**Servo motor with its drive built in**

**Who needs it and why**
- Builders of packaging and assembly machines want a servo axis without a cabinet drive and its motor cable.
- It bolts to a gearbox or machine frame and is chained to its neighbours.

**Performance**
- 1.01 N m at stall, 2.27 N m peak, 8,000 rpm, 0.54 kW; 16 A peak output stage.
- With power off it holds 3 N m; the held shaft may rock 1° at most.
- At power-up it knows its angle within one turn, in steps of 10 arcseconds or finer.
- Shaft load: 250 N radial at the middle of the shaft end, 50 N axial either way. Bearings last 15,000 h at full load and speed.
- Safe torque off in two channels, over the network.

**Must fit**
- IEC 60072 flange FF75: 60 j6 pilot 2.5 mm high, four 5.8 mm holes on a 75 mm circle, M5 cap screws put in from the motor's side.
- Shaft end 11 k6 × 23 mm, smooth.
- M23 hybrid cables, one in and one on to the next axis: 560 to 680 V DC with 20 A passing through, 24 V with 8 A passing through, Ethernet.
- M12 five-pin socket for machine inputs.

**Limits**
- 300 mm long with shaft, 90 mm wide, 135 mm high without cables.
- 4 kg.
- After unplugging, the drive's DC side falls below 60 V within 5 s.

**Environment**
- Wash-down area: IP66 with cables plugged in. The shaft side lies inside a dry machine, where IP50 is enough.
- Up to 40 °C, still air, on a metal machine part that can take heat.

**Business**
- 3,000 a year.
- Middle of the market: cost matters, but not ahead of reliability.

## Design

**What the bolt circle leaves for a motor**

The flange standard settles the diameter. An M5 cap head is 8.5 mm across and sits 37.5 mm from the axis, so I need channels down the motor's four corners. They start 22 mm off both centre planes, which clears the heads by 0.27 mm, or 0.16 mm if they are knurled, so the extrusion must be held closer than that. The channel floor then comes to 33 mm from the axis. With 3 mm of wall, the stator gets 60 mm, inside a barrel 70 mm square.

Torque then sets the length. With a 31 mm stator bore and a 30 mm rotor, a stack of 30.1 mm works at 2.27 / (2π × 0.015² × 0.0301) = 53 kPa of shear at the peak, which a magnet rotor can give. I take twelve tooth coils and ten poles, because tooth coils have shorter winding heads than a distributed winding. At 8,000 rpm the field turns at 5 × 8,000 / 60 = 667 Hz. Sheet of 0.5 mm would have twice the eddy loss of 0.35 mm, so the stack is 86 sheets of 0.35 mm, or 258,000 stampings a year.

Each coil is 69 turns of 0.45 mm wire, about 6.2 m and 0.68 ohm, with four in series per phase. I estimate 0.49 N m per ampere, so stall takes 2.05 A and loses 3 × 2.05² × 2.7 = 34 W in cold copper. The peak takes 4.6 A rms, or 6.5 A crest, well inside a 16 A power module. At full speed the motor needs about 240 V between leads; a 560 V bus can give 560 / √2 = 396 V.

The magnets sit on a steel core under 0.3 mm of aramid. At 8,000 rpm each 4.7 g magnet pulls with 44 N, which puts about 8 MPa into the wrap.

**Where the drive goes**

A heat spreader, pillars, a board and the link capacitor laid flat need 6 + 6 + 1.6 + 11 = 24.6 mm, before any wall. Beside the barrel, the 90 mm width leaves 20 mm. On top, under the connectors, 135 − 70 − 42 leaves 23 mm. Moving the connectors to the end face would make room on top, but the electronics would then sit on the hottest wall of the motor. So the drive goes behind, in a box 79 mm square.

Inside it, the boards stand across the axis. From the front of the heat spreader to the back of the last board the stack takes 75 mm. Turned lengthwise at the same spacing, with the last plugs, their leads and two walls, it would need 75 + 8 + 8 + 7 = 98 mm, more than the 90 mm of width or the 93 mm under the connectors. Across the axis, every board also goes in from the open rear end.

**Bearings and a shaft that may grow**

The radial load acts 23 mm ahead of the front bearing's centre, and the bearings are 98.5 mm apart. The front one carries 250 × 121.5 / 98.5 = 308 N, the rear one 58 N. With 50 N of outward pull and 40 N of preload, a 6202 lasts about 20,000 h at 8,000 rpm. The smaller 6002 would reach only about 10,000 h. The 6202 is fixed both ways, by a clamping plate on its outer ring and a circlip and collar on the shaft. The rear 6000 slides in its seat against a wave spring, so the warm shaft can lengthen.

The C45 shaft sees 250 × 15 / 170 = 22 MPa of bending where its neck meets the front journal. The notch of the step may triple that to 66 MPa, still far below the 250 MPa or so that C45 endures in reversed bending.

At the shaft exit I use a pressed-in cup with a 0.2 mm gap. A lip seal would rub all the time on a 1 N m motor, and the brief asks for only IP50 there.

**Holding without power**

The brake sits behind the rotor, inside the barrel. Six springs of 51 N press an armature against a friction disc with a mean lining radius of 20 mm. Two faces give 2 × 306 × 0.02 × 0.28 = 3.4 N m at a poor friction of 0.28. I buy the compound at 0.35 or more.

The new gap is 0.2 mm. I estimate that the hot coil still pulls 330 N over 0.4 mm, against about 300 N of spring, so wear may double the gap, if a pull test with the strongest springs bears that out. Opening takes 2 A for 0.1 s; after that about 4 W holds it.

The disc slides on a splined hub with 0.04 mm of play a flank, so the held shaft rocks 2 × 0.04 / 11 rad, or 25 arcminutes. The armature's 0.1 mm of play on its guide sleeves can add 13, and the hub's key has play too.

**Housings for 3,000 a year**

The barrel has one section along its length, so it is extruded in 6063 and bored. Flange, rear shield, drive housing and cover are die-cast in A380. Milling the drive housing from solid would mean hollowing a block 127 mm deep to a 3.4 mm wall. Casting asks for draft instead: the long core has 0.9°, so the wall grows to about 5 mm towards the front. Bearing seats, spigots and the cover's joint are machined afterwards.

Four M4 screws 120 mm long tie drive housing and barrel to the flange, with about 6 mm of thread in it. The housings bear on each other face to face. The seam between them is plain, and the rear shield carries an O-ring on each side of it. The tie holes lie outside those rings and end under bonded washers. The cover's O-ring is squeezed 20%, and each connector has its own.

**Heat and current through the box**

I allow 20 W of loss in the power module. It lies on a 6 mm aluminium spreader, screwed and pasted to six faced pads in the housing. The box has about 0.048 m² of skin, so still air takes roughly 0.5 W/K. That alone would mean 40 K of rise, so I count on the metal path to the flange as well. That path runs through the motor's warm barrel, and control board and encoder add up to 5 W, so the box's temperature is still to be worked out. A moulded barrier keeps the power board's heat off the two boards behind it. The controller cuts the current back as the winding nears 140 °C, the module 95 °C or the air round the boards 85 °C.

The chain's 20 A cannot go through the boards, since the plugs that fit carry 10 A. Two 2.5 mm² links run straight from one hybrid connector to the other, and only the drive's own branch, 1 A with 4 A peaks, goes to a plug and a fuse. The 24 V is split the same way. Motor and thermistor leads pass the brake in a notch, and with the brake's own leads they go through a silicone-filled window in the shield. Together with the sealed rear bearing, that keeps brake dust off the boards.

**Putting it together**

Rotor and front bearing go into the flange, and the clamping plate follows over the rotor. The wound and potted barrel comes next. Brake and shield slide in as one, with the coil powered so that the disc can find the hub's teeth. Then come rear bearing, encoder, drive housing and tie screws, and the boards one by one with their plugs. For service, four screws free the cover and the boards come out in reverse order; the power board comes out only once the earth lugs and the links between the hybrid connectors are off.

**Check against the brief**

- Stall torque and 0.54 kW: to be tested in a heat run at 40 °C on a metal mount.
- Peak torque and 8,000 rpm: to be tested; by estimate they take 4.6 A rms and 240 of 396 V.
- 16 A peak: the module is rated for it, but the motor plug carries 10 A. That is enough for this motor's 6.5 A but short of the 16 A, so this stays open: the plug must be a larger one, with leads to match, unless the buyer says that the module's rating is what counts. The gate drive at 15 V still needs a bench test.
- Holding 3 N m: met with springs at their nominal force, even at a friction of 0.28, with 3.4 N m new and 3.3 N m once the gap has worn to 0.4 mm. That margin is thin, so each brake's torque is to be tested. Rock: not shown yet. Spline and sleeves take up to 38 arcminutes, which leaves 22 for the key, or 0.038 mm at its 6 mm radius; the keyways need a fit that stays within that.
- Angle: met, 18 bits gives steps of 5 arcseconds; the accuracy is to be tested.
- Shaft loads: met for strength. An inward push above 40 N overcomes the preload, and the shaft can then move back by the front bearing's axial play and up to 0.1 mm at its circlip. This needs a wave spring of more than 50 N, and the bearing life worked out again with it.
- Bearing life: met for fatigue at about 20,000 h with the 40 N spring; grease life when hot is to be tested.
- Safe torque off: two separate channels, either of which stops the gates and drops the brake; to be tested.
- Flange, shaft end and connectors: met, with a 60 × 2.5 mm pilot, 5.8 mm holes on 75 mm, an 11 × 23 mm shaft end, hybrid connectors for 28 A and a five-pin M12 connector. The drive box stands behind the M5 screws, so they are turned with a ball-ended key held at a slant.
- Size: met, 272 × 79 × 121 mm. Mass: met by estimate, 3.3 kg.
- Discharge: met, 360 kilohm × 3 µF × ln(680 / 60) = 2.6 s. On fewer resistors this bleeder would reach 127 °C against its 130 °C limit with the air at 85 °C, and if it burnt out, the link would stay charged and could give a shock. So eight chips of 180 kilohm, in two parallel strings of four, share its 680² / 360,000 = 1.28 W in the corners of the power board. I estimate that this warms the board by 1.28 / (0.0077 m² × 10 W/m²K) = 17 K and each chip by another 0.16 W × 85 K/W = 14 K, which makes 116 °C. If a chip still fails, the other string empties the link in 5.2 s, which is too slow. Chips of 150 kilohm would make that 4.4 s, at about 121 °C; that change is still open.
- IP66 housing and IP50 shaft exit: to be tested. The bare shaft exit rules out wet mounting faces.
- Cost: not costed.

design.py (build123d, millimetres) builds the pieces and their assembly, and ends with product, the parts list, where each made piece names the folder of its shop programs. Its other words: bodies: what moves as one, the first standing still; joins: how the copies of a body hold; joints: a tree, each at 0 in the pose drawn; after: joints that move first; stops: copies that meet at the end of a range; springs: their two ends; cables: drawn only; order: each copy with the way it comes from, and how far; show: about six seconds of the product at work; stands: false if it is held, hung or bolted down; mounted: what a wall, door or bench holds; part_of: the larger machine; in_place: wound, tied or threaded where it sits; yearly: how many are made in a year; spec: the ratings, loads, sizes and flows of such a product; drives: what moves each axis; tools: tool points with their payload. Part 1 of 3:

FILE: design.py
"""Servo motor with its drive built in: 75 mm bolt circle, 16 A peak, holding brake, absolute encoder.

Pieces on the motor's axis are drawn with z along it, x across and y up. A station is a distance behind the flange face.
"""
import functools
import math

from build123d import *


UP = (Align.CENTER, Align.CENTER, Align.MIN)
DOWN = (Align.CENTER, Align.CENTER, Align.MAX)
QUARTERS = [(1, 1), (-1, 1), (-1, -1), (1, -1)]


def polar(radius, *angles):
    return [(radius * math.cos(math.radians(a)), radius * math.sin(math.radians(a))) for a in angles]


def lean(depth, draft):
    """How far a face with this draft moves over this depth."""
    return depth * math.tan(math.radians(draft))


# ---- Outside
FRAME, FRAME_CORNER, FLANGE_T = 70, 2.5, 8.5
PILOT_D, PILOT_H = 60, 2.5  # IEC 60072 flange FF75, pilot j6
MOUNT_CIRCLE, MOUNT_HOLE = 75, 5.8  # IEC 60072 flange FF75, for M5
MOUNTS = polar(MOUNT_CIRCLE / 2, 45, 135, 225, 315)
END_D, END_L = 11, 23  # IEC 60072 shaft end 11 k6 x 23
SEAM_AT, REAR_AT = 112, 249
CHANNEL, CHANNEL_R, RIB_EDGE_R = 22, 4.5, 0.8  # corner channels: ISO 4762 M5 heads pass along them
GROOVE_AT, GROOVE_W, GROOVE_DEPTH = 10, 10, 2.5
BOX, BOX_TOP, BOX_SIDE = 79, 73.4, 54  # the drive box: overall, its flat top, the upright part of its side
FLARE_L = 19
SWEEP = [(0, CHANNEL, CHANNEL), (8, 23.6, 23.8), (16, 26.2, 26.9), (23, 30.2, 31.6), (31, 37, 40)]  # the channels sweep out of the shoulder: depth, wall, floor
GROOVE_RUN = [(0, FRAME / 2 - GROOVE_DEPTH, GROOVE_W), (18, 36.5, 9), (21.5, 39.7, 6)]  # depth, floor, width
AXIS_Z = BOX / 2
TIE_CIRCLE, TIE_ANGLES, TIE_HOLE = 70, (60, 120, 210, 330), 4.5
TIES = polar(TIE_CIRCLE / 2, *TIE_ANGLES)
HYBRID_AT, HYBRID_OFF = 167, 16
M12_AT, M12_OFF = 231.5, 4.5
CAP_AT, CAP_OFF = 215.5, 15

# ---- Fits
LEAD_IN = 0.5
SPIGOT_PLAY, SHRINK, BEARING_GRIP, CORE_GRIP, CUP_GRIP, PLUG_GRIP = 0.04, 0.09, 0.01, 0.03, 0.06, 0.04  # on the diameter
BEARING_NIP = 0.15  # the front bearing stands proud, so that the screws clamp it
RIM_PLAY = 0.1  # in front of the shield's rim, and twice that behind it: the housings bear on each other
CORD, CORD_GROOVE_DEPTH, CORD_GROOVE_W = 1.5, 1.15, 2.1  # O-rings and their grooves
TAP_DRILL = {2.5: 2.05, 3: 2.5, 4: 3.3}
PITCH = {2.5: 0.45, 3: 0.5, 4: 0.7}
CLEAR_M3, CLEAR_M2_5 = 3.4, 2.8

# ---- Flange and front bearing
FLANGE_DRAFT = 1.5  # on the four edges
FLANGE_BREAK = 0.3  # chamfer round both faces of the plate and round the holes of its mounting face
SPIGOT_D, FLANGE_CORD_AT = 58, 12
FRONT_BEARING, FRONT_BEARING_AT = (15, 21.4, 35, 11), 6  # 6202: bore, inner ring, outside, width
CLAMP_AT = FRONT_BEARING_AT + FRONT_BEARING[3]
FLANGE_L = CLAMP_AT - BEARING_NIP
CUP_D, CUP_WALL, CUP_FLOOR_AT, CUP_FLOOR_T = 29, 0.8, 1, 1
CUP_COLLAR, CUP_RECESS, CUP_GAP = 31, 31.4, 0.2
FLANGE_POCKET_R, FLANGE_POCKET_W, FLANGE_POCKET_ARC, FLANGE_POCKET_DEPTH = 24, 4.6, 97, 16
POCKET_DRAFT = 2.3
RELIEF_R, RELIEF_W, RELIEF_DEPTH = 30.9, 2.2, 1.5  # cored groove round the spigot
CLAMP_CIRCLE, CLAMP_ANGLES, CLAMP_THREAD = 42.5, (90, 210, 330), 7
CLAMP_D, CLAMP_BORE, CLAMP_T = 53, 31, 2
CLAMP_SCREWS = polar(CLAMP_CIRCLE / 2, *CLAMP_ANGLES)

# ---- Stator: 12 lined slots, 69 turns of 0.45 wire a tooth fill 65% of the coil's room; 2.1 is left between the coils for the winding needle
STATOR_D, STATOR_BORE, STATOR_AT = 60, 31, 29.5
SHEETS, SHEET_T, TEETH = 86, 0.35, 12  # thin sheet: the field turns at 667 Hz at full speed
STACK = round(SHEETS * SHEET_T, 2)
STACK_MIDDLE = STATOR_AT + STACK / 2
TOOTH_W, SHOE_AT, YOKE_AT, SLOT_MOUTH = 4, 17, 26.6, 2.2
TOOTH_ANGLES = [(k + 0.5) * 360 / TEETH for k in range(TEETH)]
LINER_T, LINER_CUFF = 0.25, 3  # the cuff stands out of each end of the stack
BOBBIN_CAP, BOBBIN_H, BOBBIN_CHEEK, BOBBIN_DRAFT = 3.4, 7.5, 1.2, 0.55
BOBBIN_INNER_W, BOBBIN_OUTER_W = 6.2, 12.4
BOBBIN_GATE, GATE_STUB = (YOKE_AT + BOBBIN_CHEEK / 2, BOBBIN_OUTER_W / 2, 0.6), 0.5  # the stub stands in the gap between two outer cheeks
COIL_IN, COIL_OUT = SHOE_AT + LINER_T, YOKE_AT - LINER_T
COIL_CORE_W, COIL_CORE_R, COIL_BUILD = TOOTH_W + 2 * LINER_T, BOBBIN_CAP - LINER_CUFF, (1.15, 3.7)  # the build at the shoe and at the yoke
COIL_LEADS, COIL_LEAD_D = [(20, -2.3), (20, 2.3)], 0.7
RING_D, RING_BORE, RING_HOLE, BOARD_T = 57, 32, 1, 1.6
RING_AT = STATOR_AT + STACK + BOBBIN_H
POTTING_FRONT = 8
PHASE_PADS, PHASE_D = polar(26, 280, 262, 252), 1.6
# The thermistor lies between two coils in a double sleeve, which goes on over its leads: it meets no copper of the winding or the ring
THERMISTOR_PLACE, THERMISTOR_SIZE, THERMISTOR_AT = (0, -24.4), (2, 3.5, 14), RING_AT - 2
THERMISTOR_LEAD, THERMISTOR_LEAD_D, THERMISTOR_HOLE = (0, -25.3), 1.6, 2.4
BARREL_L, REAR_BORE = SEAM_AT - FLANGE_T, 61

# ---- Rotor: 10 poles
POLES, MAGNET_T, MAGNET_ARC, WRAP_T = 10, 2.7, 33, 0.3
CORE_D, CORE_BORE, CORE_COLLAR_D, CORE_COLLAR_L = 24, 16, 29, 3
CORE_AT, CORE_L = STATOR_AT - CORE_COLLAR_L, STACK + 2 * CORE_COLLAR_L

# ---- Brake
# Six springs of 51 N, two faces at 20 mm: 3.4 N m at a friction of 0.28, 4.9 N m at the lining's usual 0.4.
# At 120 C and 21.6 V, with the loss in the iron, the coil pulls 490 N over a gap of 0.3 and 330 N over 0.4: it opens at twice the new gap.
SHIELD_AT = 104
BRAKE_D, BRAKE_BORE, BRAKE_L, BRAKE_GAP, BRAKE_SPIGOT_L = 60, 15, 18, 0.2, 1.5
BRAKE_COIL_IN, BRAKE_COIL_OUT, BRAKE_COIL_DEPTH = 30, 41, 13
BRAKE_ANGLES, BRAKE_CIRCLE, BRAKE_THREAD, SLEEVE_CIRCLE, SLEEVE_THREAD = (90, 210, 330), 46, 6.8, 52, 6
BRAKE_SCREWS, SLEEVES = polar(BRAKE_CIRCLE / 2, *BRAKE_ANGLES), polar(SLEEVE_CIRCLE / 2, *BRAKE_ANGLES)
BRAKE_SPRINGS = polar(25, *[angle + side * 24 for angle in BRAKE_ANGLES for side in (-1, 1)])
BRAKE_LEAD, BRAKE_LEAD_HOLE, BRAKE_LEAD_D = (0, -17.7), 2.5, 1.1
LEAD_NOTCH_W, LEAD_NOTCH_AT, LEAD_NOTCH_R = 20, 22.5, 2.7
LEAD_GUARD = 1  # in the notch, armature and plate stand proud of the disc and keep the leads off its rim
SPRING_POCKET_D, SPRING_POCKET_DEPTH = 6, 14
SPRING_D, SPRING_WIRE, SPRING_COILS, SPRING_FREE = 5.5, 1, 9, 18.3
SPRING_L = SPRING_POCKET_DEPTH + BRAKE_GAP
PLATE_T, PLATE_BORE, ARMATURE_T, ARMATURE_BORE = 2.8, 34, 4.8, 19.5
DISC_D, DISC_T, LINING_BORE, LINING_H, DISC_BOSS_D, DISC_BOSS_L = 2 * (LEAD_NOTCH_AT - LEAD_GUARD), 3, 37, 0.3, 31, 3.5
SLEEVE_D, SLEEVE_BORE, SLEEVE_HOLE, SLEEVE_L = 5, 3.2, 5.1, BRAKE_GAP + ARMATURE_T + DISC_T
SPLINE_MODULE, SPLINE_TEETH, SPLINE_LEAD_IN, HUB_L, HUB_BORE, HUB_CLEAR = 1, 22, 0.8, 12, 12, 1.2
SPLINE_PLAY, SPLINE_CLEAR = 0.04, 0.25  # on each flank, which lets the braked shaft rock 25 minutes of arc; at tips and roots
BRAKE_AT = SHIELD_AT - BRAKE_L
ARMATURE_AT = BRAKE_AT - BRAKE_GAP - ARMATURE_T
DISC_AT = ARMATURE_AT - DISC_T
PLATE_AT = DISC_AT - PLATE_T
HUB_AT = ARMATURE_AT - HUB_CLEAR - HUB_L
KEY_W, KEY_L, KEY_SUNK, KEY_HUB = 4, 10, 2.5, 1.8  # DIN 6885 A 4 x 4 x 10

# ---- Rear shield, rear bearing and encoder
SHIELD_L, SHIELD_WEB, SHIELD_RIM_D, SHIELD_RIM_T = 15, 4.2, 63, 2.4
BRAKE_SEAT, BRAKE_SEAT_D = 4, 6  # spot faces in the web, for the heads of the brake screws
SHIELD_RIM_AT = SEAM_AT + RIM_PLAY - SHIELD_AT
SHIELD_CORDS_AT = (3, 11.4)
SHIELD_HUB_D, SHIELD_RING_D, SHIELD_RIB, SHIELD_DRAFT = 32, 52.8, 6, 2
SHIELD_POCKET_ANGLES, SHIELD_WINDOW_ANGLE = (30, 90, 150, 210, 330), 270
REAR_BEARING, REAR_BEARING_AT = (10, 15.1, 26, 8), 106  # 6000: bore, inner ring, outside, width
WAVE_OD, WAVE_ID, WAVE_T, WAVE_HIGH = 25.6, 21.4, 0.3, 1.4
BORE_CLIP_GROOVE, BORE_CLIP_T = 27.2, 1.2  # DIN 472 26 x 1.2
BORE_CLIP_AT = REAR_BEARING_AT + REAR_BEARING[3] + WAVE_HIGH
FRONT_CLIP_GROOVE, HUB_CLIP_GROOVE, CLIP_T, CLIP_PLAY = 14.3, 11.5, 1, 0.1  # DIN 471 15 x 1 and 12 x 1
LUG_CIRCLE, LUG_ANGLES, SHIELD_THREAD = 47, (60, 120, 300), 7.8  # three lugs of the drive housing take the shield's dowel and two screws
DOWEL_PLACE, *SHIELD_SCREWS = polar(LUG_CIRCLE / 2, *LUG_ANGLES)
DOWEL_D, DOWEL_L, DOWEL_SUNK = 3, 8, 5
LEAD_SEAL_AT, LEAD_SEAL_L = 1, 6
WINDOW_PHASES, WINDOW_THERMISTOR = [(x, -23.7) for x in (4.5, 0, -4.5)], (2.25, -24.7)  # where the leads pass the shield
BRAKE_LEADS = [(side * 0.6, BRAKE_LEAD[1]) for side in (-1, 1)]
TETHER_SCREWS, TETHER_T, TETHER_THREAD = polar(22.5, 0, 180), 0.5, 6.5
ENCODER_AT, ENCODER_D, ENCODER_L, ENCODER_STAND = SHIELD_AT + SHIELD_L, 36, 20, 2
STUB_D, STUB_END, ENCODER_HUB_D, ENCODER_HUB_FLOOR = 8, 130, 14, 3

# ---- Shaft
NECK_D, JOURNAL_AT = 12, 3.5
COLLAR_D, WAIST_D, SHAFT_CHAMFER = 20, 15, 0.4
END_THREAD, STUB_THREAD = 10, 8.5  # DIN 332 D M4 in front, M3 behind

# ---- Inside the drive housing, from its front face
DRIVE_L = REAR_AT - SEAM_AT
WALL, CORNER_WALL_AT, CORE_DRAFT, ROOM_R, RIB_FILLET = 3.4, 45, 0.9, 4, 0.8
SEAT_DEPTH, FLOOR_AT, THROAT_D, LUG_W = ENCODER_AT - SEAM_AT, 10, 52, 7
TIE_SEAT_AT, TIE_POCKET_D, TIE_WASHER_T, TIE_L = 9, 7.4, 1, 120
LOBE_CORES, LOBE_CORE_D, LOBE_CORE_DEPTH = polar(TIE_CIRCLE / 2, 30, 150, 240, 300), 4.4, 7  # in the lobes that have no tie screw
ROOM = [(FLOOR_AT, 30.5, 31.3), (21, BOX / 2 - WALL - lean(DRIVE_L - 21, CORE_DRAFT), 38.5)] + [
    (z, BOX / 2 - WALL - lean(DRIVE_L - z, CORE_DRAFT), CORNER_WALL_AT - lean(DRIVE_L - z, CORE_DRAFT)) for z in (30, DRIVE_L)]  # depth, to the sides, to the corners
SPREADER_AT, SPREADER_T, PAD_W, PAD_INNER, PAD_THREAD = 144, 6, 7, 3.3, 7
PAD_OFF, PAD_STOCK, PAD_REACH = 30.7, 0.4, 3.6  # six pads, faced in one cut to PAD_REACH past their screws, and pasted: 0.2 K/W from spreader to housing
PADS = [(side * x, y, 90 - side * turn) for x, y, turn in ((PAD_OFF, 10, 90), (PAD_OFF, -6, 90), (13, -PAD_OFF, 180)) for side in (1, -1)]  # screw, and the way to the wall
PAD_SCREWS = [pad[:2] for pad in PADS]
EARTH_AT, EARTH_PLACE, EARTH_W, EARTH_INNER, EARTH_THREAD = 180, (0, 30.6), 7, 3.5, 9
HYBRID_PORT, M12_PORT, BUSH_WALL, BUSH_L, BUSH_PLAY = 17, 9, 0.6, 5, 0.2
BUSH_SEAT_W, BUSH_SEAT_DEPTH = 0.65, 0.7
COVER_RIM, COVER_R, COVER_T, COVER_PLAY, COVER_THREAD = 1.5, 3.2, 3.5, 0.15, 7.5
COVER_KEY = 0.8  # the rim is thicker beside the lights, so that the cover goes in one way only
MOUTH_HALF, MOUTH_CORNER, MOUTH_R, MOUTH_DEPTH, MOUTH_LEAD_IN = 36.4, 45.3, 6, 5, 0.4  # the milled mouth in which the cover's O-ring seals
SKIRT_L, SKIRT_PLAY, SKIRT_WALL = 4.7, 0.1, 3.6
COVER_CORD, COVER_GROOVE_AT, COVER_GROOVE_W, COVER_GROOVE_DEPTH = 2, 0.8, 2.7, 1.6  # the depth counts from the mouth: 20% squeeze
COVER_SCREWS = [(a * 32.8, b * 34.5) for a, b in QUARTERS]
LIGHTS, LIGHT_D, LIGHT_HEAD_D, LIGHT_HEAD_L, LIGHT_L, GLUE_GAP = [(-29, y) for y in (-7, 0, 7)], 3, 4, 1, 28.5, 0.2

# ---- The stack of boards
STANDOFFS = [(a * 24.5, b * 26.5) for a, b in QUARTERS]
SHORT, MIDDLE, LONG, STUD_L = 6, 20, 30, 6  # standoffs: their studs point to the rear, and guide each board before its header mates
SPREADER_HALF, SPREADER_CORNER, BOARD_HALF, BOARD_CORNER, BOARD_R, BOARD_HOLE = 34, 41.5, 33, 40.5, 2, 3.2
RIB_NOTCH, HYBRID_NOTCH, MOTOR_NOTCH, SIGNAL_NOTCH = (12, 25.3), (38, 26), (16, 24.5), (16, 27)  # width, floor
BARRIER_T, BARRIER_RIM, BARRIER_RIM_T, BARRIER_DRAFT = 2, 3.5, 1.5, 1.5
POWER_AT = SPREADER_AT + SPREADER_T + SHORT
BARRIER_AT = POWER_AT + BOARD_T + LONG
SUPPLY_AT = BARRIER_AT + BARRIER_T + SHORT
CONTROL_AT = SUPPLY_AT + BOARD_T + MIDDLE
MODULE_PLACE, MODULE_SIZE, MODULE_ROWS = (0, 6), (36, 22.7, 3.1), 28
THERMAL_PAD_SIZE, THERMAL_PAD_T = (40, 36), 0.3  # reaches 4 past the module's leads
MODULE_SCREWS, MODULE_ACCESS = [(MODULE_PLACE[0] + side * 15.9, MODULE_PLACE[1]) for side in (-1, 1)], 6.5
MODULE_POWER_PINS = (-13.3, -9.3, -5.3, 0.2, 5.4, 10.6, 15.8)  # NW, NV, NU, W, V, U, P
MODULE_SIGNAL_PINS = (16.3, 14.8, 10.9, 9.4, 5.5, 4.0, *(-1.5 * k for k in range(11)))
CAPACITOR_PLACE, CAPACITOR_SIZE, CAPACITOR_PITCH = (-27, 0), (11, 31.5, 21), 27.5
BLEEDER_PLACES, BLEEDER_SIZE = [(a * 14, b * y) for a, b in QUARTERS for y in (24, 29.5)], (6.3, 3.2, 0.6)  # two in each corner of the power board, to spread their heat
FUSE_PLACE, FUSE_D, FUSE_L, FUSE_CAP, FUSE_PITCH, FUSE_LIFT = (27.5, 0), 6.3, 32, 6, 37, 1
FUSE_WIRE, FUSE_BEND, FUSE_TIP, FUSE_HOLE = 1, 1.5, 1, 1.2
POWER_PLUG = dict(pitch=7.92, end=3.9, width=8.5, socket=9, height=16.5, hole=1.7)  # as JST VH with every other pin left out
FEED_PLUG = dict(pitch=2.5, end=4.9, width=5.75, socket=7, height=9.8, hole=1)  # as JST XH
SIGNAL_PLUG = dict(pitch=2, end=4, width=4.5, socket=6, height=8, hole=0.8)  # as JST PH
PLUG_WALL, PLUG_FLOOR = 0.7, 1.5
MOTOR_SOCKET, BUS_SOCKET = (8, -16.5, 0), (4, 8, 0)  # x, y, turn
BUS_PINS = [(BUS_SOCKET[0] + side * POWER_PLUG["pitch"] / 2, BUS_SOCKET[1]) for side in (-1, 1)]  # minus, plus
MOTOR_PINS = [(MOTOR_SOCKET[0] + k * POWER_PLUG["pitch"], MOTOR_SOCKET[1]) for k in (1, 0, -1)]  # U, V, W
BRAKE_SOCKET, THERMISTOR_SOCKET, FEED_SOCKET = (-13, -22, 0), (12, -22, 0), (16.5, 15.5, 0)
ENCODER_SOCKET, INPUT_SOCKET = (0, -14.5, 0), (M12_OFF, 22, 0)
NETWORK_SOCKETS = [(side * 15, 13, 0) for side in (1, -1)]
LONG_HEADER, SHORT_HEADER = (-8, 6.5, 90), (29, 0, 90)
HEADER_POLES, HEADER_PITCH, HEADER_PIN, HEADER_SOCKET_H = 10, 2, 0.5, 4.5
SHROUD_WALL, SHROUD_PLAY = 1, 0.15
EARTH_TURNS = (325, 215)  # the two lugs on the earth screw

# ---- Connectors: origin in the middle of the base, mouths towards -x
HYBRID_BASE, HYBRID_HOLES, HYBRID_FOOT, HYBRID_BLOCK = 26, 19.8, 3, 10  # M23 flange
HYBRID_AXIS, HYBRID_D, HYBRID_TOP, HYBRID_FLAT, HYBRID_FRONT, HYBRID_BACK = 28, 26, 41, 15.6, -24.5, 15.5
HYBRID_NECK_D, HYBRID_SKIRT_AT, HYBRID_SWIVEL_D = 24.6, 16, 16
HYBRID_CONTACTS = [(-5.5, -3.6), (0, -6.4), (5.5, -3.6)]
HYBRID_SIGNALS = [(-5.5, 2.5), (-2, 5.5), (2, 5.5), (5.5, 2.5)]  # control power, two contacts a pole
ETHERNET_PLACE, ETHERNET_SHIELD, ETHERNET_CIRCLE, ETHERNET_PIN, ETHERNET_L = (0, 1.4), (5.6, 4.8), 2.4, 0.6, 4  # four contacts in a shield of their own
M12_BASE, M12_CORNER, M12_HOLES, M12_FOOT, M12_H = 20, 1.7, 14, 4, 16.3  # IEC 61076-2-101, M12 x 1
CAP_D, CAP_H, CAP_THREAD, CAP_L = 10, 2.5, 4, 4
HYBRID_SEAL, M12_SEAL, CAP_SEAL = (19, CORD), (11, CORD), (6.5, 1)  # O-rings


# ================================================================ sketches and cutters

def turned(points):
    """Half section through (radius, z) points, to revolve about z."""
    with BuildSketch(Plane.XZ) as half:
        Polygon(*points, align=None)
    return half.sketch


def cord_groove(diameter, z):
    """Points of an O-ring groove in a spigot, for z rising."""
    top, root = diameter / 2, diameter / 2 - CORD_GROOVE_DEPTH
    return [(top, z), (root, z), (root, z + CORD_GROOVE_W), (top, z + CORD_GROOVE_W)]


def drilled_depth(d, thread):
    """The tap drill goes three pitches past the thread."""
    return thread + 3 * PITCH[d]


def tapped_hole(d, thread):
    """A blind tapped hole that goes down from the origin."""
    core, depth = TAP_DRILL[d] / 2, drilled_depth(d, thread)
    with BuildPart() as hole:
        revolve(turned([(0, 0), (d / 2, 0), (d / 2, -thread), (core, -thread), (core, -depth), (0, -depth - lean(core, 20))]), Axis.Z)
    return hole.part


def octagon(half, corner, radius, z=0):
    """A square with cut corners; half and corner are distances from the axis."""
    short = corner * math.sqrt(2) - half
    with BuildSketch(Plane.XY.offset(z)) as outline:
        Polygon(*[(a * x, b * y) for a, b in QUARTERS for x, y in [(half, short), (short, half)][::a * b]], align=None)
        fillet(outline.vertices(), radius)
    return outline.sketch


def box_outline(inset=0.0, radius=0.0, z=0):
    """The section of the drive box, drawn in by inset."""
    with BuildSketch(Plane.XY.offset(z)) as outline:
        Polygon(*[(a * x / 2, b * y / 2) for a, b in QUARTERS for x, y in [(BOX, BOX_SIDE), (BOX_TOP, BOX)][::a * b]], align=None)
        if inset:
            offset(amount=-inset, kind=Kind.INTERSECTION)
            fillet([v for v in outline.vertices() if abs(v.Y) > BOX_SIDE / 2 + 2], radius)
    return outline.sketch


def cover_outline(inset, radius, z=0):
    """The section of the drive box, drawn in by inset, and by the key on the side of the lights."""
    with BuildSketch(Plane.XY.offset(z)) as outline:
        add(box_outline(inset, radius))
        with Locations((inset + COVER_KEY - BOX, 0)):
            Rectangle(BOX, BOX, mode=Mode.SUBTRACT)
    return outline.sketch


def mouth_outline(inset=0.0, z=0):
    """The mouth of the drive housing, drawn in by inset."""
    return octagon(MOUTH_HALF - inset, MOUTH_CORNER - inset, MOUTH_R - inset, z)


def stack_outline(top, bottom, half=BOARD_HALF, corner=BOARD_CORNER):
    """A plate of the stack, with its cable notches."""
    with BuildSketch() as outline:
        add(octagon(half, corner, BOARD_R))
        for side, (width, floor) in ((1, top), (-1, bottom)):
            with Locations((0, side * (floor + 10))):
                RectangleRounded(width, 20, BOARD_R, mode=Mode.SUBTRACT)
    return outline.sketch


def spline_outline(play=0.0, clear=0.0):
    """Involute spline, 20 degrees, grown by play on its flanks and by clear at its tips and roots."""
    pitch = SPLINE_MODULE * SPLINE_TEETH / 2
    base = pitch * math.cos(math.radians(20))
    root, tip = pitch - 1.25 * SPLINE_MODULE + clear, pitch + SPLINE_MODULE + clear
    involute = lambda r: math.tan(math.acos(base / r)) - math.acos(base / r) if r > base else 0
    half = lambda r: 90 / SPLINE_TEETH + math.degrees(involute(pitch) - involute(r) + play / r)
    step = 360 / SPLINE_TEETH
    with BuildSketch() as outline:
        with BuildLine():
            for k in range(SPLINE_TEETH):
                flank = lambda side, r: polar(r, k * step + side * half(r))[0]
                for side in (-1, 1):
                    Line(flank(side, root), flank(side, base))
                    ThreePointArc(flank(side, base), flank(side, (base + tip) / 2), flank(side, tip))
                RadiusArc(flank(-1, tip), flank(1, tip), -tip)
                RadiusArc(flank(1, root), polar(root, (k + 1) * step - half(root))[0], -root)
        make_face()
    return outline.sketch


# ================================================================ housings

def flange_plate(stock=0.0):
    """The square plate, with stock on both faces, and a cast cone where each hole will come out of the front."""
    with BuildPart() as plate:
        with BuildSketch(Plane.XY.offset(FLANGE_T + stock)) as outline:
            Rectangle(FRAME, FRAME)
            chamfer(outline.vertices(), FRAME_CORNER)
        extrude(amount=-FLANGE_T - 2 * stock, taper=FLANGE_DRAFT)
        chamfer(plate.edges().group_by(Axis.Z)[0], FLANGE_BREAK + stock)
        for places, d in ((MOUNTS, MOUNT_HOLE), (TIES, 4)):
            with Locations(*[(x, y, -stock) for x, y in places]):
                Cone(d / 2 + FLANGE_BREAK + stock, d / 2 - LEAD_IN, LEAD_IN + FLANGE_BREAK + stock, align=UP, mode=Mode.SUBTRACT)
    return plate.part


def flange_pockets(stock=0.0):
    """Cored pockets between the bearing hub and the spigot, and the relief round it."""
    with BuildPart() as pockets:
        for angle in CLAMP_ANGLES:
            for depth in (-stock, FLANGE_POCKET_DEPTH):
                with BuildSketch(Plane.XY.offset(FLANGE_L - depth)):
                    with BuildLine(mode=Mode.PRIVATE):
                        arc = CenterArc((0, 0), FLANGE_POCKET_R, angle + 60 - FLANGE_POCKET_ARC / 2, FLANGE_POCKET_ARC)
                    SlotArc(arc, FLANGE_POCKET_W - 2 * lean(depth, POCKET_DRAFT))
            loft(ruled=True)
        fillet(pockets.edges().group_by(Axis.Z)[0], 0.9)
        levels = [(FLANGE_T - depth, RELIEF_W / 2 - lean(depth, 12)) for depth in (-stock, RELIEF_DEPTH)]
        revolve(turned([(RELIEF_R + side * half, z) for side in (-1, 1) for z, half in levels[::side]]), Axis.Z)
    return pockets.part


FLANGE_SPIGOT = [((SPIGOT_D - SPIGOT_PLAY) / 2, FLANGE_T), *cord_groove(SPIGOT_D - SPIGOT_PLAY, FLANGE_CORD_AT),
                 ((SPIGOT_D - SPIGOT_PLAY) / 2, FLANGE_L - LEAD_IN), ((SPIGOT_D - SPIGOT_PLAY) / 2 - LEAD_IN, FLANGE_L)]
FLANGE_PILOT = [(PILOT_D / 2 - LEAD_IN, -PILOT_H), (PILOT_D / 2, LEAD_IN - PILOT_H), (PILOT_D / 2, 0)]
FLANGE_BORE = [(FRONT_BEARING[2] / 2 + LEAD_IN, FLANGE_L), (FRONT_BEARING[2] / 2, FLANGE_L - LEAD_IN), (FRONT_BEARING[2] / 2, FRONT_BEARING_AT),
               (CUP_RECESS / 2, FRONT_BEARING_AT), (CUP_RECESS / 2, CUP_FLOOR_AT), (CUP_D / 2, CUP_FLOOR_AT), (CUP_D / 2, -PILOT_H)]


def make_flange():
    with BuildPart() as flange:
        add(flange_plate())
        chamfer(flange.edges().group_by(Axis.Z)[-1], FLANGE_BREAK)
        revolve(turned([(0, -PILOT_H), *FLANGE_PILOT, *FLANGE_SPIGOT, (0, FLANGE_L)]), Axis.Z)
        revolve(turned([(0, FLANGE_L), *FLANGE_BORE, (0, -PILOT_H)]), Axis.Z, mode=Mode.SUBTRACT)
        add(flange_pockets(), mode=Mode.SUBTRACT)
        with Locations(*MOUNTS):
            Hole(MOUNT_HOLE / 2)
        with Locations(*TIES):
            Hole(2)  # M4 for the tie screws
        with Locations(*[(x, y, FLANGE_L) for x, y in CLAMP_SCREWS]):
            add(tapped_hole(3, CLAMP_THREAD), mode=Mode.SUBTRACT)
    return flange.part


CUP_L = PILOT_H + CUP_FLOOR_AT + CUP_FLOOR_T
CUP_OUTSIDE = [((CUP_D + CUP_GRIP) / 2 - 0.2, 0), ((CUP_D + CUP_GRIP) / 2, 0.4), ((CUP_D + CUP_GRIP) / 2, CUP_L - CUP_FLOOR_T), (CUP_COLLAR / 2, CUP_L - CUP_FLOOR_T), (CUP_COLLAR / 2, CUP_L)]
CUP_INSIDE = [(CUP_D / 2 - CUP_WALL, 0), (CUP_D / 2 - CUP_WALL, CUP_L - CUP_FLOOR_T), (NECK_D / 2 + CUP_GAP, CUP_L - CUP_FLOOR_T), (NECK_D / 2 + CUP_GAP, CUP_L)]


def make_seal_cup():
    """Gap seal round the shaft."""
    with BuildPart() as cup:
        revolve(turned(CUP_OUTSIDE + CUP_INSIDE[::-1]), Axis.Z)
    return cup.part


def make_bearing_plate():
    with BuildPart() as plate:
        Cylinder(CLAMP_D / 2, CLAMP_T, align=UP)
        Hole(CLAMP_BORE / 2)
        with Locations(*CLAMP_SCREWS):
            Hole(CLEAR_M3 / 2)
    return plate.part


def barrel_outline():
    with BuildSketch() as outline:
        Rectangle(FRAME, FRAME)
        with GridLocations(FRAME + 2 * CHANNEL, FRAME + 2 * CHANNEL, 2, 2):
            RectangleRounded(FRAME, FRAME, CHANNEL_R, mode=Mode.SUBTRACT)
        with GridLocations(FRAME + GROOVE_W - 2 * GROOVE_DEPTH, 2 * GROOVE_AT, 2, 2):
            RectangleRounded(GROOVE_W, GROOVE_W, GROOVE_DEPTH, mode=Mode.SUBTRACT)
        fillet([v for v in outline.vertices() if max(abs(v.X), abs(v.Y)) > FRAME / 2 - 0.01], RIB_EDGE_R)
    return outline.sketch


STATOR_SEAT = STATOR_AT - FLANGE_T
BARREL_BORE = [(REAR_BORE / 2 + 0.3, BARREL_L), (REAR_BORE / 2, BARREL_L - 1), (REAR_BORE / 2, STATOR_SEAT + STACK + 3), (STATOR_D / 2, STATOR_SEAT + STACK + 1),
               (STATOR_D / 2, STATOR_SEAT), (SPIGOT_D / 2, STATOR_SEAT), (SPIGOT_D / 2, 1), (SPIGOT_D / 2 + 0.4, 0)]


def make_motor_housing():
    with BuildPart() as housing:
        extrude(barrel_outline(), amount=BARREL_L)
        revolve(turned([(0, BARREL_L), *BARREL_BORE, (0, 0)]), Axis.Z, mode=Mode.SUBTRACT)
        with Locations(*TIES):
            Hole(TIE_HOLE / 2)
    return housing.part


@functools.cache
def drive_flutes():
    """The corner channels and side grooves as they run out in the shoulder."""
    with BuildPart() as flutes:
        for a, b in QUARTERS:
            for z, wall, floor in SWEEP:
                with BuildSketch(Plane.XY.offset(z)):
                    with Locations((a * (wall + BOX / 2), b * (floor + BOX / 2))):
                        RectangleRounded(BOX, BOX, CHANNEL_R)
            loft()
            for z, floor, width in GROOVE_RUN:
                with BuildSketch(Plane.XY.offset(z)):
                    with Locations((a * (floor + GROOVE_W), b * GROOVE_AT)):
                        RectangleRounded(2 * GROOVE_W, width, GROOVE_DEPTH)
            loft(ruled=True)
    return flutes.part


@functools.cache
def drive_skin():
    with BuildPart() as skin:
        extrude(box_outline(), amount=DRIVE_L)
        for plane in (Plane.XZ, Plane.YZ):
            with BuildSketch(plane):
                Polygon((FRAME / 2, 0), (BOX / 2, FLARE_L), (BOX / 2, 0), align=None)  # the shoulder's flare
                mirror(about=Plane.YZ)
            extrude(amount=BOX, both=True, mode=Mode.SUBTRACT)
        add(drive_flutes(), mode=Mode.SUBTRACT)
    return skin.part


def wall_rib(x, y, angle, width, inner, top, draft):
    """A rib on the inside of the box that ends in a screw seat at depth top."""
    with BuildPart() as rib:
        for z in (FLOOR_AT - 1, top):
            grown = lean(top - z, draft)
            with BuildSketch(Plane.XY.offset(z)):
                with Locations(Location((x, y), angle) * Location((10 - inner, 0))):
                    RectangleRounded(20 + 2 * grown, width + 2 * grown, 2.5 + grown)
        loft(ruled=True)
    return rib.part


@functools.cache
def drive_room():
    """What the long core leaves open."""
    with BuildPart() as room:
        loft([octagon(half, corner, ROOM_R, z) for z, half, corner in ROOM], ruled=True)
        fillet(room.edges().group_by(Axis.Z)[0], 1)
        ribs = [wall_rib(*pad, PAD_W, PAD_INNER, SPREADER_AT - SEAM_AT + PAD_STOCK, 1.5) for pad in PADS]
        for rib in (*ribs, wall_rib(*EARTH_PLACE, 90, EARTH_W, EARTH_INNER, EARTH_AT - SEAM_AT, 1)):
            add(rib, mode=Mode.SUBTRACT)
            fillet(room.edges(Select.NEW), RIB_FILLET)
        with Locations(*[(x, y, TIE_SEAT_AT) for x, y in TIES]):
            Cone(TIE_POCKET_D / 2, TIE_POCKET_D / 2 + lean(ROOM[1][0] - TIE_SEAT_AT, 1), ROOM[1][0] - TIE_SEAT_AT, align=UP)
    return room.part


def throat_outline(z):
    """The opening for the encoder, with the lugs that hold the shield."""
    with BuildSketch(Plane.XY.offset(z)) as outline:
        Circle(THROAT_D / 2)
        with Locations(*[Location(polar(LUG_CIRCLE / 2 + 3, angle)[0], angle) for angle in LUG_ANGLES]):
            SlotCenterToCenter(6, LUG_W, mode=Mode.SUBTRACT)
    return outline.sketch


def lobe_cores(stock=0.0):
    """The tie holes are cored too, so that no drill raises a burr on the seats of their seals."""
    with BuildPart() as cores:
        with Locations(*[(x, y, -stock) for x, y in TIES]):
            Cone(TIE_HOLE / 2 + lean(TIE_SEAT_AT + stock, 1), TIE_HOLE / 2, TIE_SEAT_AT + stock, align=UP)
        with Locations(*[(x, y, -stock) for x, y in LOBE_CORES]):
            Cone(LOBE_CORE_D / 2 + lean(stock, 4), LOBE_CORE_D / 2 - lean(LOBE_CORE_DEPTH, 4), LOBE_CORE_DEPTH + stock, align=UP)
    return cores.part


def square(centre_x, centre_y, side):
    return [(centre_x + a * side / 2, centre_y + b * side / 2) for a, b in QUARTERS]


# Holes in the top face, as (station, y)
HYBRID_PLACES = [(HYBRID_AT, HYBRID_OFF), (HYBRID_AT, -HYBRID_OFF)]
HYBRID_SCREWS = [screw for place in HYBRID_PLACES for screw in square(*place, HYBRID_HOLES)]
M12_SCREWS = square(M12_AT, M12_OFF, M12_HOLES)
TOP_HOLE_DEPTH = 8
COVER_SEAT = DRIVE_L - COVER_T
RIM_RECESS_D, RIM_RECESS_DEPTH = SHIELD_RIM_D + 0.2, SHIELD_RIM_T + 3 * RIM_PLAY


def make_drive_housing():
    on_top = lambda places: [Plane((y, BOX / 2, station - SEAM_AT), z_dir=(0, 1, 0)) for station, y in places]
    with BuildPart() as housing:
        add(drive_skin())
        add(drive_room(), mode=Mode.SUBTRACT)
        add(lobe_cores(), mode=Mode.SUBTRACT)
        extrude(throat_outline(0), amount=FLOOR_AT, mode=Mode.SUBTRACT)
        revolve(turned([(0, 0), (RIM_RECESS_D / 2, 0), (RIM_RECESS_D / 2, RIM_RECESS_DEPTH), (SPIGOT_D / 2 + LEAD_IN, RIM_RECESS_DEPTH),
                        (SPIGOT_D / 2, RIM_RECESS_DEPTH + LEAD_IN), (SPIGOT_D / 2, SEAT_DEPTH), (0, SEAT_DEPTH)]), Axis.Z, mode=Mode.SUBTRACT)
        extrude(cover_outline(COVER_RIM, COVER_R, COVER_SEAT), amount=COVER_T, mode=Mode.SUBTRACT)
        extrude(mouth_outline(z=COVER_SEAT), amount=-MOUTH_DEPTH, mode=Mode.SUBTRACT)
        loft([mouth_outline(-MOUTH_LEAD_IN, COVER_SEAT), mouth_outline(0, COVER_SEAT - lean(MOUTH_LEAD_IN, 60))], ruled=True, mode=Mode.SUBTRACT)
        with Locations(DOWEL_PLACE):
            Cylinder((DOWEL_D + 0.1) / 2, FLOOR_AT, align=UP, mode=Mode.SUBTRACT)
        with Locations(*SHIELD_SCREWS):
            Cylinder(CLEAR_M3 / 2, FLOOR_AT, align=UP, mode=Mode.SUBTRACT)
        with Locations(*[Location((x, y, SPREADER_AT - SEAM_AT), (0, 0, angle)) for x, y, angle in PADS]):
            Box(2 * PAD_REACH, 2 * PAD_W, PAD_STOCK + RIB_FILLET, align=UP, mode=Mode.SUBTRACT)
            add(tapped_hole(3, PAD_THREAD), mode=Mode.SUBTRACT)
        with Locations((*EARTH_PLACE, EARTH_AT - SEAM_AT)):
            add(tapped_hole(4, EARTH_THREAD), mode=Mode.SUBTRACT)
        with Locations(*[(x, y, COVER_SEAT) for x, y in COVER_SCREWS]):
            add(tapped_hole(2.5, COVER_THREAD), mode=Mode.SUBTRACT)
        for places, d in ((HYBRID_PLACES, HYBRID_PORT), ([(M12_AT, M12_OFF)], M12_PORT)):
            with Locations(*on_top(places)):
                CounterBoreHole(d / 2, d / 2 + BUSH_SEAT_W, BUSH_SEAT_DEPTH, TOP_HOLE_DEPTH)
        for places, d in (([(CAP_AT, CAP_OFF)], CAP_THREAD), (HYBRID_SCREWS + M12_SCREWS, 2.5)):
            with Locations(*on_top(places)):
                Cylinder(d / 2, TOP_HOLE_DEPTH, align=DOWN, mode=Mode.SUBTRACT)
    return housing.part


def cover_plate(stock=0.0):
    """The plate narrows inward; it is cast with stock on its seat."""
    with BuildPart() as plate:
        inset, taper = COVER_RIM + COVER_PLAY, lean(COVER_T + stock, 2.5)
        loft([cover_outline(inset + taper, COVER_R - taper, -stock), cover_outline(inset, COVER_R, COVER_T)], ruled=True)
    return plate.part


def cover_hollow(stock=0.0):
    """Cored out inside the skirt."""
    with BuildPart() as hollow:
        loft([mouth_outline(SKIRT_WALL + lean(SKIRT_L + z, 4), z) for z in (-SKIRT_L - stock, 0)], ruled=True)
        fillet(hollow.edges().group_by(Axis.Z)[-1], 0.8)
    return hollow.part


def make_rear_cover():
    """Lies flush in the end of the drive housing"""
    with BuildPart() as cover:
        add(cover_plate())
        extrude(mouth_outline(SKIRT_PLAY), amount=-SKIRT_L)
        chamfer(cover.edges().group_by(Axis.Z)[0], MOUTH_LEAD_IN)
        with BuildSketch(Plane.XY.offset(-COVER_GROOVE_AT)):
            add(mouth_outline())
            add(mouth_outline(COVER_GROOVE_DEPTH), mode=Mode.SUBTRACT)
        extrude(amount=-COVER_GROOVE_W, mode=Mode.SUBTRACT)
        add(cover_hollow(), mode=Mode.SUBTRACT)
        with Locations(*[(x, y, COVER_T) for x, y in COVER_SCREWS]):
            CounterSinkHole(CLEAR_M2_5 / 2, SUNK_HEAD[0] / 2, counter_sink_angle=90)
        with Locations(*[(x, y, COVER_T) for x, y in LIGHTS]):
            CounterBoreHole((LIGHT_D + GLUE_GAP) / 2, (LIGHT_HEAD_D + GLUE_GAP) / 2, LIGHT_HEAD_L)
    return cover.part


def make_cover_o_ring():
    """As it lies round the cover's skirt."""
    path = mouth_outline(COVER_GROOVE_DEPTH - COVER_CORD / 2).wire()
    with BuildPart() as ring:
        with BuildSketch(Plane(path @ 0, z_dir=path % 0)):
            Circle(COVER_CORD / 2)
        sweep(path=path)
    return ring.part


def shield_sector(angle, z):
    """The section of a pocket between two ribs."""
    step = lean(SHIELD_L - z, SHIELD_DRAFT)
    with BuildSketch(Plane.XY.offset(z)) as sector:
        Circle(SHIELD_RING_D / 2 - step)
        Circle(SHIELD_HUB_D / 2 + step, mode=Mode.SUBTRACT)
        with Locations(*polar(SHIELD_RIB + 2 * step, angle)):
            Polygon((0, 0), *polar(SHIELD_RING_D, angle - 30, angle + 30), align=None, mode=Mode.INTERSECT)
        fillet(sector.vertices(), 2.5 - step)
    return sector.sketch


def shield_pockets(stock=0.0):
    """Five pockets down to the web, and the window for the leads."""
    with BuildPart() as pockets:
        for angle in (*SHIELD_POCKET_ANGLES, SHIELD_WINDOW_ANGLE):
            loft([shield_sector(angle, z) for z in (SHIELD_L + stock, -stock if angle == SHIELD_WINDOW_ANGLE else SHIELD_WEB)], ruled=True)
        fillet(pockets.edges().filter_by_position(Axis.Z, SHIELD_WEB - 0.1, SHIELD_WEB + 0.1), 0.8)
    return pockets.part


def make_lead_seal():
    """Silicone round the leads in the shield's window: with the sealed rear bearing it shuts the drive off from motor and brake."""
    with BuildPart() as seal:
        loft([shield_sector(SHIELD_WINDOW_ANGLE, z) for z in (LEAD_SEAL_AT, LEAD_SEAL_AT + LEAD_SEAL_L)], ruled=True)
        for places, d in ((WINDOW_PHASES, PHASE_D), ([WINDOW_THERMISTOR], THERMISTOR_LEAD_D), (BRAKE_LEADS, BRAKE_LEAD_D)):
            with Locations(*places):
                Hole(d / 2)
    return seal.part


SHIELD_FRONT = [((REAR_BORE - SPIGOT_PLAY) / 2 - LEAD_IN, 0), ((REAR_BORE - SPIGOT_PLAY) / 2, LEAD_IN), *cord_groove(REAR_BORE - SPIGOT_PLAY, SHIELD_CORDS_AT[0]),
                ((REAR_BORE - SPIGOT_PLAY) / 2, SHIELD_RIM_AT), (SHIELD_RIM_D / 2, SHIELD_RIM_AT)]
SHIELD_BACK = [(SHIELD_RIM_D / 2, SHIELD_RIM_AT + SHIELD_RIM_T), ((SPIGOT_D - SPIGOT_PLAY) / 2, SHIELD_RIM_AT + SHIELD_RIM_T),
               *cord_groove(SPIGOT_D - SPIGOT_PLAY, SHIELD_CORDS_AT[1]), ((SPIGOT_D - SPIGOT_PLAY) / 2, SHIELD_L - LEAD_IN), ((SPIGOT_D - SPIGOT_PLAY) / 2 - LEAD_IN, SHIELD_L)]
SHIELD_SEAT_D = REAR_BEARING[2] + 0.01  # H6: the outer ring slides
SHIELD_CLIP = (BORE_CLIP_AT - SHIELD_AT - CLIP_PLAY, BORE_CLIP_AT - SHIELD_AT + BORE_CLIP_T)


def make_rear_shield():
    seat, groove = SHIELD_SEAT_D / 2, BORE_CLIP_GROOVE / 2
    with BuildPart() as shield:
        revolve(turned([(seat, 0), *SHIELD_FRONT, *SHIELD_BACK, (seat + LEAD_IN, SHIELD_L), (seat, SHIELD_L - LEAD_IN),
                        (seat, SHIELD_CLIP[1]), (groove, SHIELD_CLIP[1]), (groove, SHIELD_CLIP[0]), (seat, SHIELD_CLIP[0])]), Axis.Z)
        add(shield_pockets(), mode=Mode.SUBTRACT)
        with Locations(*[(x, y, SHIELD_L) for x, y in BRAKE_SCREWS]):
            CounterBoreHole(CLEAR_M3 / 2, BRAKE_SEAT_D / 2, SHIELD_L - BRAKE_SEAT)
        for places, depth in ((TETHER_SCREWS, TETHER_THREAD), (SHIELD_SCREWS, SHIELD_THREAD)):
            with Locations(*[(x, y, SHIELD_L) for x, y in places]):
                add(tapped_hole(3, depth), mode=Mode.SUBTRACT)
        with Locations((*DOWEL_PLACE, SHIELD_L)):
            Hole((DOWEL_D - 0.02) / 2, DOWEL_SUNK)
            Hole(DOWEL_D / 2 - 0.1)  # lets the air out
    return shield.part


# ================================================================ stator

SHOE_W = 2 * (lean(SHOE_AT, 180 / TEETH) - SLOT_MOUTH / 2 / math.cos(math.radians(180 / TEETH)))


def slot_side(inset):
    """One side of a slot from the tip of the shoe to the yoke, drawn in by inset; the slot lies about the x axis."""
    half = 180 / TEETH
    corners = [(SHOE_AT + inset, SHOE_W / 2), (SHOE_AT + inset, TOOTH_W / 2 + inset), (YOKE_AT - inset, TOOTH_W / 2 + inset)]
    return [tuple(Vector(*corner).rotate(Axis.Z, -half))[:2] for corner in corners] + [((YOKE_AT - inset) / math.cos(math.radians(half)), 0)]


def slot_corners():
    """One slot about the x axis, from the bore round to the bore."""
    side = [(STATOR_BORE / 2 - 1, -SLOT_MOUTH / 2), *slot_side(0)]
    return side + [(x, -y) for x, y in side[-2::-1]]


def make_lamination():
    with BuildPart() as lamination:
        with BuildSketch():
            Circle((STATOR_D + SHRINK) / 2)
            Circle(STATOR_BORE / 2, mode=Mode.SUBTRACT)
            with PolarLocations(0, TEETH):
                Polygon(*slot_corners(), align=None, mode=Mode.SUBTRACT)
        extrude(amount=SHEET_T)
    return lamination.part


def make_slot_liner():
    """One folded sheet from shoe to shoe; z = 0 is the middle of the stack."""
    with BuildPart() as liner:
        with BuildSketch():
            Polygon(*slot_side(0), *slot_side(LINER_T)[::-1], align=None)
            mirror(about=Plane.XZ)
        extrude(amount=STACK / 2 + LINER_CUFF, both=True)
    return liner.part


def drafted_block(x0, x1, width, top, draft=BOBBIN_DRAFT):
    """A block of the tooth insulator, from the end of the stack up to top."""
    with BuildPart() as block:
        with BuildSketch():
            with Locations(((x0 + x1) / 2, 0)):
                Rectangle(x1 - x0, width)
        extrude(amount=top, taper=draft)
    return block.part


BOBBIN_CHEEKS = [(SHOE_AT - BOBBIN_CHEEK, SHOE_AT, BOBBIN_INNER_W), (YOKE_AT, YOKE_AT + BOBBIN_CHEEK, BOBBIN_OUTER_W)]


def insulator_core():
    return drafted_block(SHOE_AT, YOKE_AT, TOOTH_W - 2 * BOBBIN_CHEEK, BOBBIN_CAP - BOBBIN_CHEEK, 2)


def make_tooth_insulator():
    """Carries the coil over the end of a tooth that points along x; it sits between the cuffs of two liners."""
    with BuildPart() as insulator:
        add(drafted_block(SHOE_AT - 0.5, YOKE_AT + 0.5, TOOTH_W, BOBBIN_CAP))
        fillet(insulator.edges().filter_by(Axis.X).group_by(Axis.Z)[-1], COIL_CORE_R)
        for cheek in BOBBIN_CHEEKS:
            add(drafted_block(*cheek, BOBBIN_H))
        add(insulator_core(), mode=Mode.SUBTRACT)
    return insulator.part


def coil_body():
    """The outside of one coil with its two ends; z = 0 is the middle of the stack."""
    with BuildPart() as coil:
        for x, build in zip((COIL_IN, COIL_OUT), COIL_BUILD):
            with BuildSketch(Plane.YZ.offset(x)):
                RectangleRounded(COIL_CORE_W + 2 * build, STACK + 2 * (BOBBIN_CAP + build), build + COIL_CORE_R)
        loft(ruled=True)
        with Locations(*[(x, y, STACK / 2 + BOBBIN_CAP) for x, y in COIL_LEADS]):
            Cylinder(COIL_LEAD_D / 2, BOBBIN_H - BOBBIN_CAP + BOARD_T + 0.5, align=UP)
    return coil.part


def make_stator_coil():
    with BuildPart() as coil:
        add(coil_body())
        with BuildSketch(Plane.YZ):
            RectangleRounded(COIL_CORE_W, STACK + 2 * BOBBIN_CAP, COIL_CORE_R)
        extrude(amount=YOKE_AT, mode=Mode.SUBTRACT)
    return coil.part

def make_potting():
    """Epoxy round both winding heads and in the slot mouths; z = 0 is the middle of the stack."""
    # It also fills the slots between the coils
    with BuildPart() as wound_tooth:
        add(coil_body())
        for x0, x1, width in BOBBIN_CHEEKS:
            with Locations(((x0 + x1) / 2, 0)):
                Box(x1 - x0, width, STACK + 2 * BOBBIN_H)
        with Locations(((SHOE_AT + YOKE_AT) / 2, 0)):
            Box(YOKE_AT - SHOE_AT, TOOTH_W, STACK + 2 * BOBBIN_CAP)
        x, y, z = BOBBIN_GATE
        with Locations(*[(x, end * y, end * (STACK / 2 + z)) for end in (-1, 1)]):  # the resin flows round the insulators' gate stubs
            Box(BOBBIN_CHEEK, 2 * GATE_STUB, 2 * (z + GATE_STUB))
    with BuildPart() as potting:
        inner = STATOR_BORE / 2 + 0.1
        for outer, z0, z1 in ((SPIGOT_D / 2, -STACK / 2 - POTTING_FRONT, -STACK / 2), (STATOR_D / 2, STACK / 2, STACK / 2 + BOBBIN_H)):
            revolve(turned([(inner, z0), (outer, z0), (outer, z1), (inner, z1)]), Axis.Z)
        with PolarLocations(inner + 0.7, TEETH):
            Box(1.2, SLOT_MOUTH - 0.1, STACK + 2)
        with PolarLocations(0, TEETH, TOOTH_ANGLES[0]):
            add(wound_tooth.part, mode=Mode.SUBTRACT)
        with PolarLocations(0, TEETH):
            add(make_slot_liner(), mode=Mode.SUBTRACT)
        with Locations((*THERMISTOR_PLACE, THERMISTOR_AT - STACK_MIDDLE)):
            add(make_thermistor(), mode=Mode.SUBTRACT)
        with Locations((*THERMISTOR_LEAD, THERMISTOR_AT - STACK_MIDDLE)):
            Cylinder(THERMISTOR_LEAD_D / 2, BOBBIN_H, align=UP, mode=Mode.SUBTRACT)
    return potting.part


def make_wiring_ring():
    with BuildPart() as ring:
        Cylinder(RING_D / 2, BOARD_T, align=UP)
        Hole(RING_BORE / 2)
        with PolarLocations(0, TEETH, TOOTH_ANGLES[0]):
            with Locations(*COIL_LEADS):
                Hole(RING_HOLE / 2)
        with Locations(THERMISTOR_LEAD):
            Hole(THERMISTOR_HOLE / 2)
    return ring.part


def make_thermistor():
    with BuildPart() as sensor:
        Box(*THERMISTOR_SIZE, align=DOWN)
        fillet(sensor.edges().filter_by(Axis.Z), 0.8)
    return sensor.part


# ================================================================ rotor

REAR_SEAT_END = REAR_BEARING_AT + REAR_BEARING[3] + 0.5
SHAFT_FRONT = [(END_D, -END_L), (NECK_D, 0), (FRONT_BEARING[0] + BEARING_GRIP, JOURNAL_AT), (COLLAR_D, CLAMP_AT)]  # diameter, and where it starts
SHAFT_BACK = [(STUB_D - 0.01, STUB_END), (REAR_BEARING[0] + BEARING_GRIP, REAR_SEAT_END), (HUB_BORE - 0.02, REAR_BEARING_AT), (WAIST_D, HUB_AT),
              (CORE_BORE + CORE_GRIP, CORE_AT + CORE_L + 1), (COLLAR_D, CORE_AT)]
SHAFT_GROOVES = [(FRONT_CLIP_GROOVE, FRONT_BEARING_AT - CLIP_T - CLIP_PLAY), (HUB_CLIP_GROOVE, HUB_AT + HUB_L)]  # diameter, front flank


def shaft_steps(steps, way):
    """Half section from one end of the shaft up to its collar, every step chamfered."""
    points = []
    for (d, z), (_, next_z) in zip(steps, steps[1:] + [(0, None)]):
        edge = 0.2 if (d, z) in (SHAFT_FRONT[1], SHAFT_BACK[2], SHAFT_BACK[4]) else SHAFT_CHAMFER
        points += [(d / 2 - edge, z), (d / 2, z + way * edge)] + ([] if next_z is None else [(d / 2, next_z)])
    return points


def make_shaft():
    with BuildPart() as shaft:
        revolve(turned([(0, -END_L), *shaft_steps(SHAFT_FRONT, 1), *shaft_steps(SHAFT_BACK, -1)[::-1], (0, STUB_END)]), Axis.Z)
        for d, z in SHAFT_GROOVES:
            revolve(turned([(d / 2, z), (COLLAR_D, z), (COLLAR_D, z + CLIP_T + CLIP_PLAY), (d / 2, z + CLIP_T + CLIP_PLAY)]), Axis.Z, mode=Mode.SUBTRACT)
        with BuildSketch(Plane.YZ.offset(HUB_BORE / 2 - KEY_SUNK)):
            with Locations((0, HUB_AT + HUB_L / 2)):
                SlotOverall(KEY_L, KEY_W, rotation=90)
        extrude(amount=KEY_W, mode=Mode.SUBTRACT)
        with Locations(Location((0, 0, -END_L), (180, 0, 0))):
            add(tapped_hole(4, END_THREAD), mode=Mode.SUBTRACT)
        with Locations((0, 0, STUB_END)):
            add(tapped_hole(3, STUB_THREAD), mode=Mode.SUBTRACT)
    return shaft.part


def make_rotor_core():
    """The collars locate the magnets and are drilled to balance the rotor."""
    bore, seat, collar = CORE_BORE / 2, CORE_D / 2, CORE_COLLAR_D / 2
    with BuildPart() as core:
        revolve(turned([(bore, LEAD_IN), (bore + LEAD_IN, 0), (collar, 0), (collar, CORE_COLLAR_L), (seat, CORE_COLLAR_L), (seat, CORE_L - CORE_COLLAR_L),
                        (collar, CORE_L - CORE_COLLAR_L), (collar, CORE_L), (bore, CORE_L)]), Axis.Z)
    return core.part


MAGNET_L = STACK - 0.2


def make_magnet():
    inner, outer = CORE_D / 2, CORE_D / 2 + MAGNET_T
    with BuildPart() as magnet:
        revolve(turned([(inner, 0), (outer, 0), (outer, MAGNET_L), (inner, MAGNET_L)]), Axis.Z, MAGNET_ARC)
    return magnet.part


def tube(outside, bore, length):
    with BuildPart() as piece:
        Cylinder(outside / 2, length, align=UP)
        Hole(bore / 2)
    return piece.part


def make_rotor_wrap():
    return tube(CORE_D + 2 * (MAGNET_T + WRAP_T), CORE_D + 2 * MAGNET_T, MAGNET_L)


# ================================================================ brake

def brake_outline():
    """Round, with a notch for the motor's leads."""
    with BuildSketch() as outline:
        Circle(BRAKE_D / 2)
        with Locations((0, -LEAD_NOTCH_AT - 10)):
            RectangleRounded(LEAD_NOTCH_W, 20, LEAD_NOTCH_R, mode=Mode.SUBTRACT)
        fillet(outline.vertices().group_by(Axis.Y)[0], 0.8)
    return outline.sketch


BRAKE_SPIGOT = [((REAR_BEARING[2] - SPIGOT_PLAY) / 2, BRAKE_L), ((REAR_BEARING[2] - SPIGOT_PLAY) / 2, BRAKE_L + BRAKE_SPIGOT_L - 0.4),
                ((REAR_BEARING[2] - SPIGOT_PLAY) / 2 - 0.4, BRAKE_L + BRAKE_SPIGOT_L)]


def make_brake_body():
    with BuildPart() as body:
        extrude(brake_outline(), amount=BRAKE_L)
        revolve(turned([(0, BRAKE_L), *BRAKE_SPIGOT, (0, BRAKE_L + BRAKE_SPIGOT_L)]), Axis.Z)
        Hole(BRAKE_BORE / 2)
        add(tube(BRAKE_COIL_OUT, BRAKE_COIL_IN, BRAKE_COIL_DEPTH), mode=Mode.SUBTRACT)
        with Locations(*BRAKE_SPRINGS):
            Cylinder(SPRING_POCKET_D / 2, SPRING_POCKET_DEPTH, align=UP, mode=Mode.SUBTRACT)
        with Locations(*[(x, y, BRAKE_L) for x, y in BRAKE_SCREWS]):
            add(tapped_hole(3, BRAKE_THREAD), mode=Mode.SUBTRACT)
        with Locations(*[Location((x, y, 0), (180, 0, 0)) for x, y in SLEEVES]):
            add(tapped_hole(3, SLEEVE_THREAD), mode=Mode.SUBTRACT)
        with Locations(BRAKE_LEAD):
            Hole(BRAKE_LEAD_HOLE / 2)
    return body.part


BRAKE_COIL_L = BRAKE_COIL_DEPTH - 0.7


def make_brake_coil():
    return tube(BRAKE_COIL_OUT - 0.3, BRAKE_COIL_IN + 0.3, BRAKE_COIL_L)


def make_armature():
    with BuildPart() as armature:
        extrude(brake_outline(), amount=ARMATURE_T)
        Hole(ARMATURE_BORE / 2)
        with Locations(*SLEEVES):
            Hole(SLEEVE_HOLE / 2)
    return armature.part


def make_brake_plate():
    with BuildPart() as plate:
        extrude(brake_outline(), amount=PLATE_T)
        Hole(PLATE_BORE / 2)
        with Locations(*SLEEVES):
            Hole(CLEAR_M3 / 2)
    return plate.part


def disc_blank(stock=0.0):
    """A raised ring on each face does the braking; the boss lengthens the spline, and its cone finds the hub."""
    pitch = SPLINE_MODULE * SPLINE_TEETH / 2
    bore, boss, lining = pitch - SPLINE_MODULE - 0.2, DISC_BOSS_D / 2, LINING_BORE / 2
    with BuildPart() as blank:
        revolve(turned([(bore - lean(DISC_T + DISC_BOSS_L, 1), DISC_T - LINING_H), (lining - LINING_H, DISC_T - LINING_H), (lining + stock, DISC_T + stock), (DISC_D / 2, DISC_T + stock),
                        (DISC_D / 2 - lean(DISC_T, 1), -stock), (lining + stock, -stock), (lining - LINING_H, LINING_H), (boss, LINING_H),
                        (boss - lean(DISC_BOSS_L, 3), -DISC_BOSS_L), (pitch + 1.5 * SPLINE_MODULE, -DISC_BOSS_L), (bore, SPLINE_LEAD_IN - DISC_BOSS_L)]), Axis.Z)
    return blank.part


def make_friction_disc():
    with BuildPart() as disc:
        add(disc_blank())
        extrude(spline_outline(SPLINE_PLAY, SPLINE_CLEAR), amount=DISC_T + DISC_BOSS_L, both=True, mode=Mode.SUBTRACT)
    return disc.part
